We build camera gimbals for small drones. We need the motor that turns the camera about the upright axis and holds its heading against wind and the aircraft's turning; it will also be sold as a spare part.

1. Volume: 100,000 a year, at a factory cost of €8 or less.
2. Torque: 8 mN·m for a whole flight with under 0.5 W of electrical loss, and 25 mN·m for a minute.
3. Smoothness: torque ripple within 0.5 mN·m either way. No play in heading, and no end play for a push or pull of up to 4 N.
4. Controller: three phase outputs, 12 to 17 V, 0.8 A at most; a 3.3 V supply and up to three analogue inputs for the heading. Its socket takes a flat cable end: 18 ways at 0.5 mm pitch, 9.5 mm wide, 0.3 mm thick. The socket lies 55 mm from the motor's edge and 7 mm to one side.
5. Camera arm: four M2.5 screws on a 30 mm circle, 34° either side of one centre line, going in 3.5 mm.
6. Stop tab, ours, 9.5 mm wide, on the same face: two M2 screws 4.5 mm apart, on a line 12 mm from the axis, going in 2.3 mm. It must strike our post, which is 3 mm across, stands 18 mm high from the mounting face and is 19.5 mm from the axis. Nothing else that turns may touch the post.
7. Mounting: four M1.6 screws, evenly spaced on an 18 mm circle, going in 2.4 to 3.2 mm.
8. Height 19 mm at most; mass 50 g at most.
9. Loads: the 2.5 N camera hangs from the motor in flight and pulls with 25 N in a hard landing. A thumb pressing with 100 N at one camera screw must do no damage.
10. Air: dry and dusty, -10 to 40 °C.
11. The maker is a small-motor firm with moulding, machining, grinding, presswork, winding and electronics assembly. It buys in castings, moulded metal, magnets, bearings, springs, heat treatment, plating and laser cutting.

---

**Holding still without play**

This motor mostly stands still under current. The torque is small, so a geared motor is tempting, but 0.05 mm of tooth play at 10 mm radius is 0.3° of heading, which a camera shows. I drive the camera directly.

The rotor can run inside or outside the winding. At the largest radius the post allows, 18 mm, an outer rotor needs about 2 mm for steel and magnet, so its gap lies near 16 mm. An inner rotor gives up about 5 mm to yoke, winding and tooth tips, and its gap lies near 13 mm. Torque goes with the square, so the inner rotor loses a third. It also needs a separate plate to carry the 30 mm screw circle, which an outer rotor's closed end already provides. The outer rotor wins.

I don't need the full 36 mm. The ears reach 34 mm across, which leaves 0.75 mm of steel outside each M2.5 thread and 1 mm to the post. The cup below them is 28 mm.

For smoothness I take 12 teeth and 14 poles, which pull into step 84 times a turn; 12 and 8 would do so 24 times, and harder. The slot mouths are 1.3 mm, matched to poles 0.8 of their pitch wide, and still let the winder's wire through.

The core is 13 sheets of 0.35 mm, 4.55 mm high and 23.5 mm across, inside a 24 mm magnet bore: a gap of 0.25 mm. The sheet is M270-35A because its low hysteresis keeps drag down when the camera creeps. I reckon on 1.6 T in the 2 mm teeth, so each carries 1.6 × 2 × 4.55 = 14.6 µWb. Four coils of 60 turns a phase give 1.5 × 7 × 240 × 14.6 µWb = 37 mN·m an ampere. Coil spacing and sheet coating take that to about 34.

A phase holds about 4.5 m of 0.16 mm wire at 0.87 ohm/m, or 3.9 ohm. So 8 mN·m needs 0.24 A and loses 1.5 × 0.24² × 3.9 = 0.34 W. 25 mN·m needs 0.74 A, at most 5.0 V between two phases, and 3.2 W.

**Where to read the angle**

A magnet on the shaft's end with a chip opposite is the neat way. Magnet, gap, chip and board would add some 4 mm below the shaft, and 17 + 4 = 21 mm breaks the 19 mm limit. Instead, three linear Hall sensors sit on a round board under the rotor's rim and read the motor's own magnet. At 120° apart, seven pole pairs put them 120 electrical degrees apart, and they use the three analogue inputs. Each lies between two teeth of one phase, wound opposite ways, whose fields cancel there. The sensors stand 1.1 mm high in a 1.6 mm gap.

**A thumb on the edge**

The thumb sizes the bearings, not the camera. 100 N at 15 mm is 1.5 N·m. With two 4 x 11 x 4 mm bearings on either side of a web, 6.6 mm between centres, each takes 1500 / 6.6 = 227 N against a static rating of 350 N. Side by side, 4 mm apart, they would take 375 N and dent. The 4 mm shaft sees 1500 / 6.28 = 239 MPa at the upper bearing, which hardened 420 stainless steel carries.

A wave washer under the upper outer ring pushes the rotor outward with about 6 N, the way the camera pulls. The pull then runs through circlip, shim and lower bearing into the web, not through the spring. A shim picked for each motor sets the spring's height.

**Pieces and how they are made**

The cost aim settles the cup. Turned and milled from bar, its ears, pocket and ledges would take minutes of cutting. A light casting would need a separate steel ring for the flux. I choose one metal injection moulding in 16MnCr5 steel, nickel plated, whose wall, about 0.75 mm thick, is also the magnet's return path. It asks for 0.5° of draft, a parting line under the ears, and stock where the magnet seat, hub and nose are cut in one chucking. The pocket in its face, 3.2 mm deep over about 360 mm², takes out about 9 g; without it the motor would pass 50 g.

Cost also chooses one bonded NdFeB ring with 14 poles over 14 blocks to place and glue.

The stator carrier is turned from 6061-T6 bar, because its tube and both bearing seats are round and must run true. One flat keys board and core. The foot is 2.6 mm thick, so the longest mounting screw stands 0.6 mm into the 0.8 mm board, which is pierced for it.

Laminations come from a progressive die. One PA6 moulding insulates either end of the core; in the lower one, four square pins carry three phase ends and the star point to the board. A white PET ring keeps the winding off tracks and screw tips.

The cable is copper on polyimide, 0.1 mm thick, with a 0.2 mm PET stiffener to make up the socket's 0.3 mm. Its sideways step is cut into the outline, since flat film won't bend edgewise. A bead of epoxy across its root keeps a pull off the solder. Magnet, bearings, washer, shim, circlip, pins and wire are bought.

**Putting it together**

1. Bond the lower bearing into the carrier from below.
2. Stick the stiffener on the cable, solder the cable under the board, lay the bead, add the insulating ring, and bond the board on the foot.
3. Build the core between its insulators, with the pins in the lower one; wind and varnish it. Bond it on the tube in a centring jig and solder the pins through windows in the foot.
4. Drop in the wave washer.
5. Press the shaft into the cup, bond the magnet, and press the upper bearing on the shaft.
6. Lower the rotor in a guide, because the magnet pulls sideways, then fit shim and circlip from below. With the circlip off, the rotor lifts out again.

**Against the brief**

- Cost: not costed, so €8 isn't shown; 100,000 a year must be priced before release. The one-piece moulded cup, the ring magnet, the single insulator tool and sensors that need no magnet of their own serve it.
- Torque and loss: 8 mN·m is met, at 0.34 W, or 0.44 W with copper at 95 °C, against 0.5 W. 25 mN·m stays within 12 V, but its 0.74 A of 0.8 A rests on an estimate. A warm sample must give 31.3 mN·m an ampere, or the coils need more turns of thinner wire, for which 12 V leaves room. The current density is high for a lasting load, so the winding's temperature after a minute in 40 °C air is to be tested; I expect less than 95 °C, but held still one phase can take two thirds of the heat; that must be worked out.
- Ripple: to be tested. I estimate 0.4 mN·m either way, and want a sample measured before the lamination die is frozen.
- Play: met. There is no gear, and the 6 N preload exceeds 4 N. A harder push lays the washer flat and sinks the rotor 0.15 mm.
- Controller and socket: the fit is met. The end is 9.5 mm wide and 0.3 mm thick, and the tip reaches 64 mm from the board's edge and 7.4 mm aside. Along its middle the free cable is 66 mm, so some slack has to be stowed. The sensors' signals repeat every 51°, so the controller must find the stop at switch-on; whether yours can is still open.
- Camera arm and mounting screws: met. The M2.5 threads engage for just over 3 mm.
- Stop: met. The tab's seat is 16.3 mm up, 1.7 mm below the post's top, and the ears clear the post by 1 mm.
- Height and mass: met, 17 mm and 44 g.
- Landing: met. Over 49 mm² of press fit, 25 N needs only 5 MPa of grip at a friction of 0.1; the hub, stretched to its yield, gives far more. With preload, 31 N puts 26 MPa on the circlip's groove.
- Thumb: bearings and shaft hold by the sums. The hub's grip on the shaft under that tilt is to be tested, and the stress in the cup's 1.5 mm floor worked out.
- Air: to be tested. The bearings are shielded, but the rim is open to shed heat, and a magnet collects steel dust.

Two more trade-offs are mine. The 0.25 mm gap depends on the centring jig. PA6 also melts below soldering heat, so the pins must be tinned quickly; if they loosen in a trial, the insulator needs a higher-melting plastic.

design.py (build123d, millimetres) builds the pieces and their assembly, and ends with product, the parts list, where each made piece names the folder of its shop programs. Its other words: bodies: what moves as one, the first standing still; joins: how the copies of a body hold; joints: a tree, each at 0 in the pose drawn; flexible: thin and springy; cables: drawn only; order: each copy with the way it comes from, and how far; show: about six seconds of the product at work; stands: false if it is held, hung or bolted down; mounted: what a wall, door or bench holds; part_of: the larger machine; in_place: wound, tied or threaded where it sits; carries: the load of its use; yearly: how many are made in a year; spec: the ratings, loads, sizes and flows of such a product.

FILE: design.py
"""Yaw motor of a camera gimbal: brushless outer rotor, 12 teeth, 14 poles, three Hall sensors, flat cable."""
from math import cos, radians, sin, tan

from build123d import *


# Rotor cup: its steel wall is also the return path of the magnet's flux
CUP_D, CUP_H, FLANGE_T, RIM_R = 28, 12, 4, 0.3
EAR_D, EAR_W, CORNER_R, EDGE_R = 34, 21.5, 1.5, 0.2
POCKET_D, POCKET_W, POCKET_FRONT, POCKET_DEEP = 25.5, 20, 8.5, 3.2
LEDGE_W, LEDGE_DEEP = 8.5, 1.8
SEAT_W, SEAT_BACK, SEAT_DEEP, SEAT_R = 10, 9.5, 0.7, 1
HUB_D, HUB_MOUTH, HUB_R = 6.8, 5, 0.4
EAR_PCD, EAR_ANGLE, EAR_THREAD, EAR_MOUTH = 30, 34, 2.5, 3.2  # ISO M2.5, for the gimbal's mounting screws
# The gimbal's stop tab is screwed into the seat; at 170 degrees each way it meets the gimbal's post (3 across, 18 high, at radius 19.5)
STOP_APART, STOP_Y, STOP_THREAD, STOP_MOUTH = 4.5, -12, 2, 2.5  # ISO M2
PITCH = {1.6: 0.35, 2: 0.4, 2.5: 0.45}  # ISO metric coarse
STOP_TAP_DEEP, STOP_DEEP = 2.9, 3.5  # blind, for screws that go in 2.3
CUP_BORE, FLOOR_T, SHOULDER_W, COVE_W = 26.4, 1.5, 1, 0.2
NOSE_D, NOSE_H = 5.5, 0.3  # the hub stands on the upper inner ring
STOCK, HUB_CORE = 0.25, 3.2  # the moulding's stock and cored hole for the lathe
DRAFT = 0.5

# Shaft and bearings: a hand on one ear puts 230 N across each bearing, whose static rating is 350 N
SHAFT_D, SHAFT_END_R, DIMPLE_D, DIMPLE_ANGLE = 4, 0.8, 0.8, 118
SHAFT_Z, CHAMFER = 0.3, 0.2
HUB_GRIP = 0.03  # press fit, which the ductile hub takes by stretching
BEARING_D, BEARING_W = 11, 4  # 694ZZ to ISO 15
INNER_D, SHIELD_BORE, SHIELD_D, SHIELD_SUNK = 6, 6.2, 9.8, 0.3
# One ring of each bearing is fast and the other slides, so the rotor lifts out with the upper bearing once the circlip is off
RING_GRIP, GLUE_PLAY = 0.004, 0.02  # upper inner ring pressed on k5, lower outer ring bonded
SLIDE_PLAY = 0.008  # upper outer ring in H7, lower inner ring on g5
GROOVE_D, GROOVE_W, GROOVE_FROM = 3.8, 0.5, 0.5  # for a circlip DIN 471
CLIP_T, CLIP_BACK, CLIP_OFF, LUG_L, LUG_HOLE, LUG_ANGLE = 0.4, 0.9, 0.2, 2.2, 1, 28
# The wave washer lifts the upper outer ring with 6 N, the way that the camera pulls; a push lays it flat without a set
WAVES, WAVE_BORE, WAVE_D, WAVE_T, WAVE_FREE, WAVE_FITTED = 3, 9, 10.8, 0.15, 0.55, 0.3
SHIM_D, SHIM_T = 8, 0.2  # DIN 988; shims of 0.1 to 0.3 are picked for each motor to give the fitted height

# Magnetic circuit: 1.6 T in the teeth, 1.5 T in the yoke
POLES, MAGNET_BORE, MAGNET_H, MAGNET_R = 14, 24, 6, 0.2  # one ring; its magnetising fixture spaces the poles, 0.8 of their pitch wide
CORE_D, SHEETS, SHEET_T = 23.5, 13, 0.35
MAGNET_PLAY, CORE_PLAY = 0.05, 0.1  # for adhesive, on the diameter; a jig centres the core while it cures
TEETH, TOOTH_W, TOOTH_FROM, TOOTH_TO = 12, 2, 7.5, 10.6
SHOE_T, SLOT_MOUTH, SLOT_R = 0.7, 1.3, 0.2  # the mouth's width is matched to the poles for the least cogging

# Winding, in star: 34 mN m an ampere, so 8 mN m lasting at 0.24 A and 25 mN m for a minute at 0.74 A, the limit for the gimbal's controller
WIRE_D, TURNS, PHASE_OHMS = 0.16, 60, 3.9
FIRST_TOOTH = -75  # it carries the star point; from it on, two teeth are wound right and two left in turn
PHASE_TEETH = {"U": (2, 7, 8, 13), "V": (3, 4, 9, 10), "W": (5, 6, 11, 12)}  # each wire starts at its first tooth's terminal
COIL_FROM, COIL_TO, COIL_THIN, COIL_THICK = 8, 10.3, 0.8, 1
PLATE_T, ARM_W, ARM_R, LIP_W = 0.6, 2.5, 0.3, 4  # the insulator's arms overhang the teeth and keep the wire off the steel
COLLAR_BORE, PEG_FROM, PEG_W, PEG_L = 14, 7.55, 2, 1.2  # its pegs stand in the slots' roots and keep the arms over the teeth
POST_T, POST_HOLE, POST_DEEP = 1.3, 0.4, 1.1  # a square pin's corners bite into the blind hole
PIN_W, PIN_L, PIN_POINT = 0.4, 3.5, 0.1
HEAD_ROOM = 0.55  # between the winding and the turning cup

# Stator carrier: its foot backs the board out to the rim, and one flat keys both board and core
FOOT_D, FOOT_T, FOOT_BEVEL = 28, 2.6, 1.8
STEP_D, TUBE_D, FLAT_X, WEB_BORE = 13.8, 12.8, 6.15, 9
FOOT_PCD, FOOT_THREAD, FOOT_MOUTH = 18, 1.6, 1.9  # ISO M1.6, for the gimbal's other half, whose screws go in 2.4 to 3.2
TROUGH_R, TROUGH_W, TROUGH_DEEP = 11.8, 2.5, 0.3  # keeps the metal off the board's tracks
EXIT_W, EXIT_FROM, EXIT_R, WINDOW_D = 13, 8.6, 2.5, 3.5  # room for the cable's root, and for soldering the terminals

# Sensor board and insulating ring
BOARD_D, BOARD_T, RIM_GAP, STATOR_TURN = 29.5, 0.8, 1.6, -4
RING_D, RING_T, NOTCH_W, NOTCH_ASIDE = 28.5, 0.25, 6, 0.8
SENSOR_R = MAGNET_BORE / 2  # on the crest of the axial field, about 50 mT, which changes by 1.5% for 0.1 off the radius
# Angle of each sensor and side of its capacitor: 120 electrical degrees apart, between two teeth whose fields cancel
SENSORS = {90: -1, 210: -1, 330: 1}
SENSOR_H, CAP_ASIDE = 1.1, 2.6
NOTCH_FROM, PIN_HOLE, PIN_WINDOW, SCREW_HOLE = 9.7, 0.8, 1.8, 2

# Flat cable: with the stiffener its end fits an 18-way FPC socket of 0.5 pitch, 9.5 wide and 0.3 thick
CABLE_W, NECK_W, CABLE_T = 7.8, 6.8, 0.1
TAB_W, TAB_R, STIFFENER_L, STIFFENER_T = 9.5, 0.5, 6.5, 0.2
STIFFENER_W = 9.2  # cut apart from the cable, it must not overhang the edges that the socket guides
# Supply and ground lie between the sensors' lines and the switched phases
CONDUCTORS = ("HALL3", "HALL2", "HALL1", "+3V3", "GND", "W", "V", "U")  # from left to right, two contacts each
CONTACT_PITCH, CONTACT = 0.5, (0.3, 2.5)  # underneath
CABLE_FROM, LAP_Y, LAP_PITCH, LAP_PAD = 11.7, 13.1, 0.8, (0.5, 1.6)  # lap joint under the board
BEAD_R, BEAD_ARC, BEAD_W, BEAD_T = 13.3, 42, 2.6, 1.2
# Length, angle and width of each leg; the cable's loose bends are cut into its flat outline
CABLE_LEGS = [(16.8, 0, CABLE_W), (9, 15, NECK_W), (15, 6, CABLE_W), (14, 0, CABLE_W), (5, 45, NECK_W), (9.5, 0, TAB_W)]
CABLE_RADII = (5, 30, 60, 3, 3)  # from leg to leg

# Heights
BOARD_TOP = FOOT_T + BOARD_T
CUP_Z = BOARD_TOP + RIM_GAP
WALL_H = CUP_H - FLANGE_T
CEILING = CUP_H - POCKET_DEEP - FLOOR_T
NOSE_Z = CEILING - NOSE_H
EAR_TAP_DEEP = FLANGE_T + 2 * PITCH[EAR_THREAD]  # through, for screws that go in 3.5
CORE_H = SHEETS * SHEET_T
INSULATOR_H = PLATE_T + COIL_THICK
CORE_Z = CUP_Z + CEILING - HEAD_ROOM - INSULATOR_H - CORE_H
POST_Z = CORE_Z - INSULATOR_H
CLIP_Z = SHAFT_Z + GROOVE_FROM
LOWER_Z = CLIP_Z + CLIP_T + SHIM_T
UPPER_Z = CUP_Z + NOSE_Z - BEARING_W
WEB_FROM, WEB_TO = LOWER_Z + BEARING_W, UPPER_Z - WAVE_FITTED
CARRIER_H = CUP_Z + CEILING - HEAD_ROOM
SHAFT_L = CUP_Z + CUP_H - SHAFT_Z
RING_SEAT, HUB_SEAT = UPPER_Z - SHAFT_Z, CUP_Z + CEILING - SHAFT_Z
SHAFT_SEATS = [(SHAFT_D - SLIDE_PLAY, 0, RING_SEAT), (SHAFT_D + RING_GRIP, RING_SEAT, HUB_SEAT), (SHAFT_D + HUB_GRIP, HUB_SEAT, SHAFT_L)]
DIMPLE_DEEP = DIMPLE_D / 2 / tan(radians(DIMPLE_ANGLE / 2))

ON_FLOOR, ALONG_X, ALONG_Y = (Align.CENTER, Align.CENTER, Align.MIN), (Align.MIN, Align.CENTER), (Align.CENTER, Align.MIN)
PARTING, TOP, SEAT = (Plane.XY.offset(z) for z in (WALL_H, CUP_H, CUP_H - SEAT_DEEP))


def polar(radius, angle):
    return radius * cos(radians(angle)), radius * sin(radians(angle))


def level(edges, z):
    """The edges that lie flat at a height."""
    return edges.filter_by(lambda edge: all(abs(v.Z - z) < 0.001 for v in edge.vertices()))


EAR_HOLES = [polar(EAR_PCD / 2, angle) for angle in (EAR_ANGLE, 180 - EAR_ANGLE, 180 + EAR_ANGLE, -EAR_ANGLE)]
STOP_HOLES = [(side * STOP_APART / 2, STOP_Y) for side in (1, -1)]
FOOT_HOLES = [polar(FOOT_PCD / 2, angle) for angle in range(45, 360, 90)]
TOOTH_PITCH, POST_R = 360 // TEETH, COIL_TO + POST_T / 2
TERMINALS = {phase: FIRST_TOOTH + TOOTH_PITCH * teeth[0] for phase, teeth in PHASE_TEETH.items()} | {"STAR": FIRST_TOOTH}
PINS = {net: polar(POST_R, angle) for net, angle in TERMINALS.items()}


def make_cup_moulding():
    with BuildPart() as cup:
        with BuildSketch(PARTING) as flange:
            Circle(EAR_D / 2)
            Rectangle(2 * EAR_D, EAR_W, mode=Mode.INTERSECT)
            Circle(CUP_D / 2)
            fillet(flange.vertices().filter_by(lambda v: abs(v.Y) > LEDGE_W), CORNER_R)
        extrude(amount=FLANGE_T)
        with BuildSketch(TOP) as pocket:
            Circle(POCKET_D / 2)
            with Locations((0, -POCKET_FRONT)):
                Rectangle(POCKET_W, POCKET_D, align=ALONG_Y, mode=Mode.INTERSECT)
                Rectangle(POCKET_W, POCKET_FRONT, align=ALONG_Y)
            fillet(pocket.vertices(), CORNER_R)
            Circle(HUB_D / 2, mode=Mode.SUBTRACT)
        extrude(amount=-POCKET_DEEP, mode=Mode.SUBTRACT)
        draft(cup.faces().filter_by(Plane.XY, reverse=True), PARTING, DRAFT)
        # ledges across the ears, with round outer corners
        with BuildSketch(TOP):
            Rectangle(2 * EAR_D, LEDGE_W)
            Circle(HUB_D, mode=Mode.SUBTRACT)
        extrude(amount=-LEDGE_DEEP, mode=Mode.SUBTRACT)
        upright = cup.edges(Select.LAST).filter_by_position(Axis.Z, CUP_H - LEDGE_DEEP + EDGE_R, CUP_H - EDGE_R)
        fillet(upright.sort_by_distance(TOP.origin)[-4:], CORNER_R)
        # seat of the travel stop
        with BuildSketch(SEAT), Locations((0, -SEAT_BACK - SEAT_W / 2)):
            RectangleRounded(SEAT_W, SEAT_W, SEAT_R)
        extrude(amount=SEAT_DEEP, mode=Mode.SUBTRACT)
        fillet(level(cup.edges(), CUP_H).sort_by_distance(TOP.origin)[0], HUB_R)
        for deep in (POCKET_DEEP, 0, LEDGE_DEEP, SEAT_DEEP):
            fillet(level(cup.edges(), CUP_H - deep), EDGE_R)
        # wall, and the room for the stator with the magnet's shoulder and the hub's nose
        with BuildSketch(PARTING):
            Circle(CUP_D / 2)
        extrude(amount=-WALL_H, taper=DRAFT)
        fillet(level(cup.edges(), 0), RIM_R)
        bore, shoulder = CUP_BORE / 2 - STOCK, CUP_BORE / 2 - SHOULDER_W
        with BuildSketch(Plane.XZ):
            Polygon((0, 0), (bore + MAGNET_H * sin(radians(DRAFT)), 0), (bore, MAGNET_H - STOCK), (shoulder, MAGNET_H - STOCK),
                    (shoulder - COVE_W, CEILING), (NOSE_D / 2 + NOSE_H, CEILING), (NOSE_D / 2 - STOCK, NOSE_Z - STOCK), (0, NOSE_Z - STOCK), align=None)
        revolve(axis=Axis.Z, mode=Mode.SUBTRACT)
        # cored holes, those of the threads at their tapping size
        with Locations(TOP):
            CounterSinkHole(HUB_CORE / 2, HUB_MOUTH / 2, CUP_H, 90)
        with Locations(TOP), Locations(*EAR_HOLES):
            CounterSinkHole((EAR_THREAD - PITCH[EAR_THREAD]) / 2, EAR_MOUTH / 2, FLANGE_T, 90)
        with Locations(SEAT), Locations(*STOP_HOLES):
            CounterSinkHole((STOP_THREAD - PITCH[STOP_THREAD]) / 2, STOP_MOUTH / 2, STOP_DEEP, 90)
    return cup.part


def make_rotor_cup():
    """The moulding bored, faced at the nose, reamed and tapped."""
    with BuildPart() as cup:
        add(make_cup_moulding())
        Hole(CUP_BORE / 2, MAGNET_H)
        Hole(NOSE_D, NOSE_Z)
        Hole(SHAFT_D / 2)
        with Locations(TOP), Locations(*EAR_HOLES):
            Hole(EAR_THREAD / 2, EAR_TAP_DEEP)
        with Locations(SEAT), Locations(*STOP_HOLES):
            Hole(STOP_THREAD / 2, STOP_TAP_DEEP)
    return cup.part


def make_ring_magnet():
    with BuildPart() as magnet:
        Cylinder((CUP_BORE - MAGNET_PLAY) / 2, MAGNET_H, align=ON_FLOOR)
        Hole(MAGNET_BORE / 2)
        chamfer(magnet.edges().filter_by(GeomType.CIRCLE), MAGNET_R)
    return magnet.part


def make_shaft():
    with BuildPart() as shaft:
        for d, start, end in SHAFT_SEATS:
            with Locations((0, 0, start)):
                Cylinder(d / 2, end - start, align=ON_FLOOR)
        fillet(level(shaft.edges(), SHAFT_L), SHAFT_END_R)
        chamfer(level(shaft.edges(), 0), CHAMFER)
        with BuildSketch(Plane.XZ):
            Polygon((0, SHAFT_L - DIMPLE_DEEP), (DIMPLE_D / 2, SHAFT_L), (0, SHAFT_L), align=None)
            with Locations((GROOVE_D / 2, GROOVE_FROM)):
                Rectangle(SHAFT_D, GROOVE_W, align=Align.MIN)
        revolve(axis=Axis.Z, mode=Mode.SUBTRACT)
    return shaft.part


def make_stator_carrier():
    with BuildPart() as carrier:
        for d, height in ((FOOT_D, FOOT_T), (STEP_D - CORE_PLAY, CORE_Z), (TUBE_D - CORE_PLAY, CARRIER_H)):
            Cylinder(d / 2, height, align=ON_FLOOR)
        # bearing seats on both sides of a web
        with Locations(-Plane.XY):
            CounterBoreHole(WEB_BORE / 2, (BEARING_D + GLUE_PLAY) / 2, WEB_FROM)
        with Locations((0, 0, CARRIER_H)):
            Hole((BEARING_D + SLIDE_PLAY) / 2, CARRIER_H - WEB_TO)
        chamfer(level(carrier.edges(), 0).sort_by(SortBy.RADIUS)[:1] + level(carrier.edges(), CARRIER_H), CHAMFER)
        chamfer(level(carrier.edges(), 0).sort_by(SortBy.RADIUS)[-1], FOOT_BEVEL)
        # flat, trough, cable exit, soldering windows and threads
        with BuildSketch(Plane.XY.offset(FOOT_T)), Locations((FLAT_X - CORE_PLAY / 2, 0)):
            Rectangle(TUBE_D, TUBE_D, align=ALONG_X)
        extrude(amount=CARRIER_H, mode=Mode.SUBTRACT)
        with BuildSketch(Plane.XZ), Locations((TROUGH_R, FOOT_T - TROUGH_DEEP)):
            Rectangle(TROUGH_W, TROUGH_DEEP, align=ALONG_Y)
        revolve(axis=Axis.Z, mode=Mode.SUBTRACT)
        with BuildSketch(), Locations((0, EXIT_FROM)):
            RectangleRounded(EXIT_W, EXIT_W, EXIT_R, align=ALONG_Y)
        extrude(amount=FOOT_T, mode=Mode.SUBTRACT)
        with Locations(*PINS.values()):
            Hole(WINDOW_D / 2)
        with Locations(-Plane.XY), Locations(*FOOT_HOLES):
            CounterSinkHole(FOOT_THREAD / 2, FOOT_MOUTH / 2, FOOT_T, 90)
    return carrier.part


def keyed_hole(d):
    """A round hole with the carrier's flat."""
    with BuildSketch() as hole:
        Circle(d / 2)
        with Locations((FLAT_X, 0)):
            Rectangle(d, d, align=ALONG_X, mode=Mode.SUBTRACT)
    return hole.sketch


def slot_corners():
    """One winding slot, lying along x between two teeth."""
    flank = [Vector(x, TOOTH_W / 2).rotate(Axis.Z, -180 / TEETH) for x in (TOOTH_FROM, TOOTH_TO)]
    half = flank + [Vector(CORE_D / 2 + x, -SLOT_MOUTH / 2) for x in (-SHOE_T, SHOE_T)]
    return half + [Vector(p.X, -p.Y) for p in half[::-1]]


def make_lamination():
    with BuildSketch() as slot:
        Polygon(*slot_corners(), align=None)
        fillet(slot.vertices(), SLOT_R)
    with BuildPart() as lamination:
        with BuildSketch():
            Circle(CORE_D / 2)
            with PolarLocations(0, TEETH):
                add(slot.sketch, mode=Mode.SUBTRACT)
            add(keyed_hole(TUBE_D), mode=Mode.SUBTRACT)
        extrude(amount=SHEET_T)
    return lamination.part


def make_insulator():
    """Every arm ends in a lip and a post for a terminal, so one moulding serves both ends of the core in any turn."""
    with BuildPart() as arm:
        with BuildSketch(Plane.YZ.offset(COIL_FROM)) as section:
            Rectangle(ARM_W, PLATE_T, align=ALONG_Y)
            fillet(section.vertices().group_by(Axis.Y)[-1], ARM_R)
        extrude(amount=COIL_TO - COIL_FROM)
        with BuildSketch() as tip, Locations((COIL_TO, 0)):
            Rectangle(PLATE_T, LIP_W, align=ALONG_X)
            Rectangle(POST_T, TOOTH_W, align=ALONG_X)
            fillet(tip.vertices(), EDGE_R)
        extrude(amount=INSULATOR_H)
        with Locations((POST_R, 0, INSULATOR_H)):
            Hole(POST_HOLE / 2, POST_DEEP)
    with BuildPart() as insulator:
        with BuildSketch() as collar:
            RegularPolygon(COIL_FROM, TEETH, major_radius=False, rotation=180 / TEETH)
            Circle(COLLAR_BORE / 2, mode=Mode.SUBTRACT)
        extrude(amount=INSULATOR_H)
        with PolarLocations(0, TEETH):
            add(arm.part)
        with BuildSketch():
            with PolarLocations(PEG_FROM, TEETH, 180 / TEETH):
                RectangleRounded(PEG_W, PEG_W, ARM_R, align=ALONG_X)
            add(collar.sketch, mode=Mode.INTERSECT)
        extrude(amount=-PEG_L)
        fillet(level(insulator.edges(), -PEG_L), EDGE_R)
    return insulator.part


def make_terminal_pin():
    with BuildPart() as pin:
        Box(PIN_W, PIN_W, PIN_L, align=ON_FLOOR)
        chamfer(pin.edges().filter_by(Axis.Z, reverse=True), PIN_POINT)
    return pin.part


def make_coil():
    """The winding of one tooth, which thickens outward with the slot."""
    former_h = CORE_H + 2 * PLATE_T
    with BuildPart() as coil:
        for x, layers in ((COIL_FROM, COIL_THIN), (COIL_TO, COIL_THICK)):
            with BuildSketch(Plane.YZ.offset(x)):
                RectangleRounded(ARM_W + 2 * layers, former_h + 2 * layers, ARM_R + layers)
        loft(ruled=True)
        with BuildSketch(Plane.YZ):
            RectangleRounded(ARM_W, former_h, ARM_R)
        extrude(amount=CORE_D, mode=Mode.SUBTRACT)
    return coil.part


def make_sensor_board():
    """Pierced for the terminals, and for the tips of the foot's screws."""
    with BuildPart() as board:
        with BuildSketch():
            Circle(BOARD_D / 2)
            add(keyed_hole(STEP_D), mode=Mode.SUBTRACT)
        extrude(amount=BOARD_T)
        with Locations(*PINS.values()):
            Hole(PIN_HOLE / 2)
        with Locations(*FOOT_HOLES):
            Hole(SCREW_HOLE / 2)
    return board.part


def make_insulating_ring():
    """Keeps the winding off the board's tracks and the screws' tips, and is notched round the sensors."""
    with BuildPart() as ring:
        with BuildSketch():
            Circle(RING_D / 2)
            add(keyed_hole(COLLAR_BORE), mode=Mode.SUBTRACT)
            for angle, side in SENSORS.items():
                with Locations(Rot(0, 0, angle) * Pos(NOTCH_FROM, side * NOTCH_ASIDE)):
                    RectangleRounded(RING_D, NOTCH_W, TAB_R, align=ALONG_X, mode=Mode.SUBTRACT)
        extrude(amount=RING_T)
        with Locations(*PINS.values()):
            Hole(PIN_WINDOW / 2)
    return ring.part


def cable_line(share):
    """Corners of a line along the cable: share 0 is its middle, 1 its right edge, -1 its left."""
    at = Vector(0, CABLE_FROM)
    corners = [at + Vector(share * CABLE_W / 2, 0)]
    for (length, angle, width), (_, next_angle, next_width) in zip(CABLE_LEGS, CABLE_LEGS[1:] + CABLE_LEGS[-1:]):
        turn = radians(angle - next_angle)
        mitre = (next_width - width * cos(turn)) / sin(turn) if turn else 0
        at += Vector(0, length).rotate(Axis.Z, -angle)
        corners.append(at + Vector(width, mitre).rotate(Axis.Z, -angle) * share / 2)
    return corners


def make_flat_cable():
    right, left, radii = cable_line(1), cable_line(-1), (TAB_R, *CABLE_RADII, TAB_R)
    with BuildPart() as cable:
        with BuildSketch() as film:
            Polygon(*right, *left[::-1], align=None)
            for corner, radius in zip(right + left, radii * 2):
                fillet(film.vertices().sort_by_distance(corner)[0], radius)
        extrude(amount=CABLE_T)
    return cable.part


def make_stiffener():
    with BuildPart() as stiffener:
        with BuildSketch() as film:
            Rectangle(STIFFENER_W, STIFFENER_L)
            fillet(film.vertices().group_by(Axis.Y)[-1], TAB_R)
        extrude(amount=STIFFENER_T)
    return stiffener.part


def make_relief_bead():
    """Resin under the board's edge, across the cable: it keeps a pull off the soldered pads."""
    with BuildLine() as run:
        CenterArc((0, 0), BEAD_R, 90 - BEAD_ARC / 2, BEAD_ARC)
    with BuildPart() as bead:
        with BuildSketch():
            SlotArc(run.edge(), BEAD_W)
        extrude(amount=-BEAD_T)
        fillet(level(bead.edges(), -BEAD_T), BEAD_T / 2)
        with Locations((0, 0, -CABLE_T)):
            add(make_flat_cable(), mode=Mode.SUBTRACT)
    return bead.part


def make_bearing_inner_ring():
    with BuildPart() as ring:
        Cylinder(INNER_D / 2, BEARING_W, align=ON_FLOOR)
        Hole(SHAFT_D / 2)
    return ring.part


def make_bearing_outer_ring():
    with BuildPart() as ring:
        Cylinder(BEARING_D / 2, BEARING_W, align=ON_FLOOR)
        Hole(SHIELD_BORE / 2)
        with Locations((0, 0, 0), (0, 0, BEARING_W)):
            Hole(SHIELD_D / 2, SHIELD_SUNK)
    return ring.part

def make_wave_washer():
    """Drawn at its free height, into the carrier's web and the outer ring that squeeze it."""
    swing = (WAVE_FREE - WAVE_T) / 2
    with BuildLine() as rims:
        for d in (WAVE_BORE, WAVE_D):
            Spline([(*polar(d / 2, a), swing * cos(radians(WAVES * a)) - WAVE_T / 2) for a in range(0, 360, 15)], periodic=True)
    with BuildPart() as washer:
        extrude(Face.make_surface_from_curves(*rims.edges()), WAVE_T, dir=(0, 0, 1))
    return washer.part


def make_shim():
    with BuildPart() as shim:
        Cylinder(SHIM_D / 2, SHIM_T, align=ON_FLOOR)
        Hole(SHAFT_D / 2)
    return shim.part


def make_circlip():
    with BuildPart() as clip:
        with BuildSketch():
            with Locations((-CLIP_OFF, 0)):
                Circle(GROOVE_D / 2 + CLIP_BACK - CLIP_OFF)
            with Locations(*[polar((GROOVE_D + LUG_L) / 2, side * LUG_ANGLE) for side in (1, -1)]):
                Circle(LUG_HOLE)
                Circle(LUG_HOLE / 2, mode=Mode.SUBTRACT)
            Circle(GROOVE_D / 2, mode=Mode.SUBTRACT)
            Rectangle(GROOVE_D, LUG_HOLE, align=ALONG_X, mode=Mode.SUBTRACT)
        extrude(amount=CLIP_T)
    return clip.part


def phase_wires(lane, phase):
    """The wire of one phase outside its coils: from its terminal, from coil to coil round the collar, and out to the star point."""
    teeth, star = [FIRST_TOOTH + TOOTH_PITCH * tooth for tooth in PHASE_TEETH[phase]], FIRST_TOOTH + 360
    root, first_layer = COIL_FROM + (lane + 1) * WIRE_D, CORE_Z - PLATE_T - WIRE_D / 2

    def lead(angle):
        return [(radius, angle, POST_Z - WIRE_D) for radius in (POST_R - PIN_W / 2, COIL_TO - WIRE_D)]

    def crossing(start, end):
        return [(root, angle, first_layer - COIL_THIN) for angle in range(start, end, TOOTH_PITCH // (2 if end > start else -2))]

    inward = lead(teeth[0]) + [(COIL_TO - WIRE_D, teeth[0], first_layer)]
    links = [crossing(start, end) + [(root, end, first_layer)] for start, end in zip(teeth, teeth[1:])]
    outward = crossing(teeth[-1], star) + [(root, star, first_layer - COIL_THIN)] + lead(star)[::-1]
    for run in (inward, *links, outward):
        points = [Vector(*polar(radius, STATOR_TURN + angle), z) for radius, angle, z in run]
        ways = [(after - before).normalized() for before, after in zip(points[:1] + points, points[1:] + points[-1:])]
        yield {"d": WIRE_D, "finish": "copper", "through": [["stator", list(at), list(way)] for at, way in zip(points, ways)]}


if __name__ == "__main__":
    stator, rotor, upside_down = Rot(0, 0, STATOR_TURN), Location((0, 0, CUP_Z)), Rot(180, 0, 0)
    core = stator * Rot(0, 0, FIRST_TOOTH)
    seats = [Location((0, 0, z)) for z in (LOWER_Z, UPPER_Z)]
    lamination, insulator, coil, pin = make_lamination(), make_insulator(), make_coil(), make_terminal_pin()
    inner_ring, outer_ring = make_bearing_inner_ring(), make_bearing_outer_ring()
    assembly = Compound(children=[
        stator * make_stator_carrier(),  # Stator carrier-1
        *[stator * Location((0, 0, CORE_Z + k * SHEET_T)) * lamination for k in range(SHEETS)],  # Lamination
        core * Location((0, 0, CORE_Z)) * upside_down * insulator,  # Insulator-1
        core * Location((0, 0, CORE_Z + CORE_H)) * insulator,  # Insulator-2
        *[core * Location((0, 0, CORE_Z + CORE_H / 2)) * tooth * coil for tooth in PolarLocations(0, TEETH)],  # Coil
        *[stator * Rot(0, 0, angle) * Location((POST_R, 0, POST_Z + POST_DEEP - PIN_L)) * pin for angle in TERMINALS.values()],  # Terminal pin
        stator * Location((0, 0, FOOT_T)) * make_sensor_board(),  # Sensor board-1
        stator * Location((0, 0, BOARD_TOP)) * make_insulating_ring(),  # Insulating ring-1
        stator * Location((0, 0, FOOT_T - CABLE_T)) * make_flat_cable(),  # Flat cable-1
        stator * Location(cable_line(0)[-1] + (0, -STIFFENER_L / 2, FOOT_T)) * make_stiffener(),  # Stiffener-1
        stator * Location((0, 0, FOOT_T)) * make_relief_bead(),  # Relief bead-1
        *[seat * outer_ring for seat in seats],  # Bearing outer ring
        *[seat * inner_ring for seat in seats],  # Bearing inner ring
        rotor * make_rotor_cup(),  # Rotor cup-1
        rotor * make_ring_magnet(),  # Ring magnet-1
        Location((0, 0, SHAFT_Z)) * make_shaft(),  # Shaft-1
        Location((0, 0, WEB_TO + WAVE_FITTED / 2)) * make_wave_washer(),  # Wave washer-1
        Location((0, 0, CLIP_Z + CLIP_T)) * make_shim(),  # Shim-1
        Location((0, 0, CLIP_Z)) * make_circlip(),  # Circlip-1
    ])


def copies(name, count):
    return [f"{name}-{k + 1}" for k in range(count)]


ABOVE, BELOW = {"from": [0, 0, 1], "travel": 20}, {"from": [0, 0, -1], "travel": 20}
LAMINATIONS, COILS, TERMINAL_PINS = copies("Lamination", SHEETS), copies("Coil", TEETH), copies("Terminal pin", len(TERMINALS))
STACK = ["Insulator-1", *LAMINATIONS, "Insulator-2"]
RETAINERS = ["Shim-1", "Circlip-1"]
BEARING = {"bought": f"ball bearing 694ZZ {SHAFT_D}x{BEARING_D}x{BEARING_W}", "material": "bearing steel 100Cr6", "finish": "steel"}
SPRING_STEEL = {"material": "spring steel", "finish": "blackened steel"}

product = {
    "name": "Gimbal yaw motor",
    "yearly": 100000,
    "part_of": "drone camera gimbal",
    "pieces": {
        "Rotor cup": {"folder": "rotor_cup", "material": "case-hardening steel 16MnCr5", "finish": "nickel"},
        "Shaft": {"folder": "shaft", "material": "stainless steel 420", "finish": "stainless steel"},
        "Stator carrier": {"folder": "stator_carrier", "material": "aluminium 6061-T6", "finish": "aluminium"},
        "Lamination": {"folder": "lamination", "material": "electrical steel M270-35A", "finish": "steel"},
        "Insulator": {"folder": "insulator", "material": "PA6", "finish": "white plastic"},
        "Sensor board": {"folder": "sensor_board", "material": "FR4", "finish": "black plastic"},
        "Insulating ring": {"folder": "insulating_ring", "material": "PET", "finish": "white plastic"},
        "Flat cable": {"folder": "flat_cable", "material": "copper-clad polyimide", "finish": "black plastic", "flexible": True},
        "Stiffener": {"folder": "stiffener", "material": "PET", "finish": "black plastic"},
        # only the wire is bought: the maker winds it on the core and varnishes it
        "Coil": {"bought": f"enamelled copper wire {WIRE_D} mm, for {TURNS} turns", "material": "copper", "finish": "copper", "grams": 0.2},
        "Relief bead": {"bought": "epoxy resin", "material": "epoxy", "finish": "black plastic"},
        "Terminal pin": {"bought": f"tinned terminal pin {PIN_W} square x {PIN_L}", "material": "phosphor bronze", "finish": "tin"},
        "Ring magnet": {"bought": f"ring magnet {CUP_BORE - MAGNET_PLAY:g} x {MAGNET_BORE} x {MAGNET_H}, anisotropic bonded NdFeB, Br 0.95 T, {POLES} radial poles",
                        "material": "neodymium", "finish": "black paint", "grams": 3.4},
        # balls, cage and shields are drawn as one with the outer ring
        "Bearing outer ring": BEARING,
        "Bearing inner ring": BEARING,
        "Wave washer": {"bought": f"wave washer {WAVE_BORE} x {WAVE_D} x {WAVE_T}, free height {WAVE_FREE}", "flexible": True, **SPRING_STEEL},
        "Shim": {"bought": f"shim washer DIN 988 {SHAFT_D} x {SHIM_D} x {SHIM_T}", **SPRING_STEEL},
        "Circlip": {"bought": f"circlip DIN 471 {SHAFT_D} x {CLIP_T}", "flexible": True, **SPRING_STEEL},
    },
    "bodies": {"stator": ["Stator carrier-1"], "rotor": ["Rotor cup-1", "Shaft-1", "Ring magnet-1", *copies("Bearing inner ring", 2), *RETAINERS]},
    "joins": [
        *[[lower, upper, "glue"] for lower, upper in zip(STACK, STACK[1:])],  # dots of adhesive, cured under pressure on a mandrel
        *[[sheet, "Stator carrier-1", "glue"] for sheet in LAMINATIONS],
        *[[winding, plate, "tie"] for winding in COILS for plate in copies("Insulator", 2)],
        *[[terminal, piece, how] for terminal in TERMINAL_PINS for piece, how in (("Insulator-1", "press"), ("Sensor board-1", "solder"))],
        ["Sensor board-1", "Stator carrier-1", "glue"], ["Insulating ring-1", "Sensor board-1", "glue"],
        ["Flat cable-1", "Sensor board-1", "solder"], ["Stiffener-1", "Flat cable-1", "glue"],
        ["Relief bead-1", "Flat cable-1", "glue"], ["Relief bead-1", "Sensor board-1", "glue"],
        ["Bearing outer ring-1", "Stator carrier-1", "glue"], ["Bearing inner ring-2", "Shaft-1", "press"],
        ["Ring magnet-1", "Rotor cup-1", "glue"], ["Shaft-1", "Rotor cup-1", "press"], ["Circlip-1", "Shaft-1", "snap"],
    ],
    # only current holds an angle; the bare motor turns all round, as the travel stop belongs to the gimbal
    "joints": [{"name": "yaw", "type": "hinge", "on": "stator", "moves": "rotor", "at": [0, 0, CORE_Z], "axis": [0, 0, 1]}],
    "cables": [wire for lane, phase in enumerate(PHASE_TEETH) for wire in phase_wires(lane, phase)],
    "order": [
        {"put": ["Stator carrier-1"]},
        {"put": ["Bearing outer ring-1", "Bearing inner ring-1"], **BELOW},
        {"group": "cable", "steps": [{"put": ["Flat cable-1"]}, {"put": ["Stiffener-1"], **ABOVE}]},
        {"group": "board", "steps": [{"put": ["Sensor board-1"]}, {"put": ["@cable"], **BELOW},
                                     {"put": ["Relief bead-1"], "in_place": "poured"}, {"put": ["Insulating ring-1"], **ABOVE}]},
        {"put": ["@board"], **ABOVE},
        # the winder wraps each wire's ends round the pins, where they are tinned
        {"group": "core", "steps": [{"put": STACK[:1]}, {"put": TERMINAL_PINS, **BELOW}, *[{"put": [name], **ABOVE} for name in STACK[1:]],
                                    *[{"put": [name], "in_place": "wound"} for name in COILS]]},
        {"put": ["@core"], **ABOVE},  # its pins enter the board and are soldered through the foot
        {"put": ["Wave washer-1"], **ABOVE},
        {"group": "rotor", "steps": [{"put": ["Rotor cup-1"]}, {"put": ["Shaft-1"], **BELOW}, {"put": ["Ring magnet-1"], **BELOW},
                                     {"put": ["Bearing outer ring-2", "Bearing inner ring-2"], **BELOW}]},
        {"put": ["@rotor"], **ABOVE},
        *[{"put": [name], **BELOW} for name in RETAINERS],
    ],
    "show": [{"move": {"yaw": 160}, "seconds": 1.5}, {"move": {"yaw": -160}, "seconds": 3}, {"move": {"yaw": 0}, "seconds": 1.5}],
    "stands": False, "mounted": ["Stator carrier-1"],  # screwed to the gimbal by its foot
    "carries": [{"on": ["Rotor cup-1"], "newtons": 2.5, "way": [0, 0, 1]}],  # in flight the motor is upside down and the camera hangs on it
    "spec": {"size": [None, None, CUP_Z + CUP_H], "grams": 44, "volts": 15, "watts": 3.2,
             "mates": [["Rotor cup-1", f"M{EAR_THREAD}"], ["Rotor cup-1", f"M{STOP_THREAD}"],
                       ["Stator carrier-1", f"M{FOOT_THREAD}"], ["Stator carrier-1", f"PCD {FOOT_PCD}"]],
             "work": [{"drive": "yaw", "by": "motor", "out": "yaw", "travel": 360, "newtons": 8, "rated": 25}],
             "loads": [{"joint": "yaw", "newton_metres": 0.025},
                       {"on": "Rotor cup-1", "newtons": 25, "way": [0, 0, 1]},  # the camera in a landing of 10 g
                       {"on": "Rotor cup-1", "newtons": 100, "way": [0, 0, -1], "at": [*EAR_HOLES[0], CUP_Z + CUP_H]}]},  # a hand on one ear
}
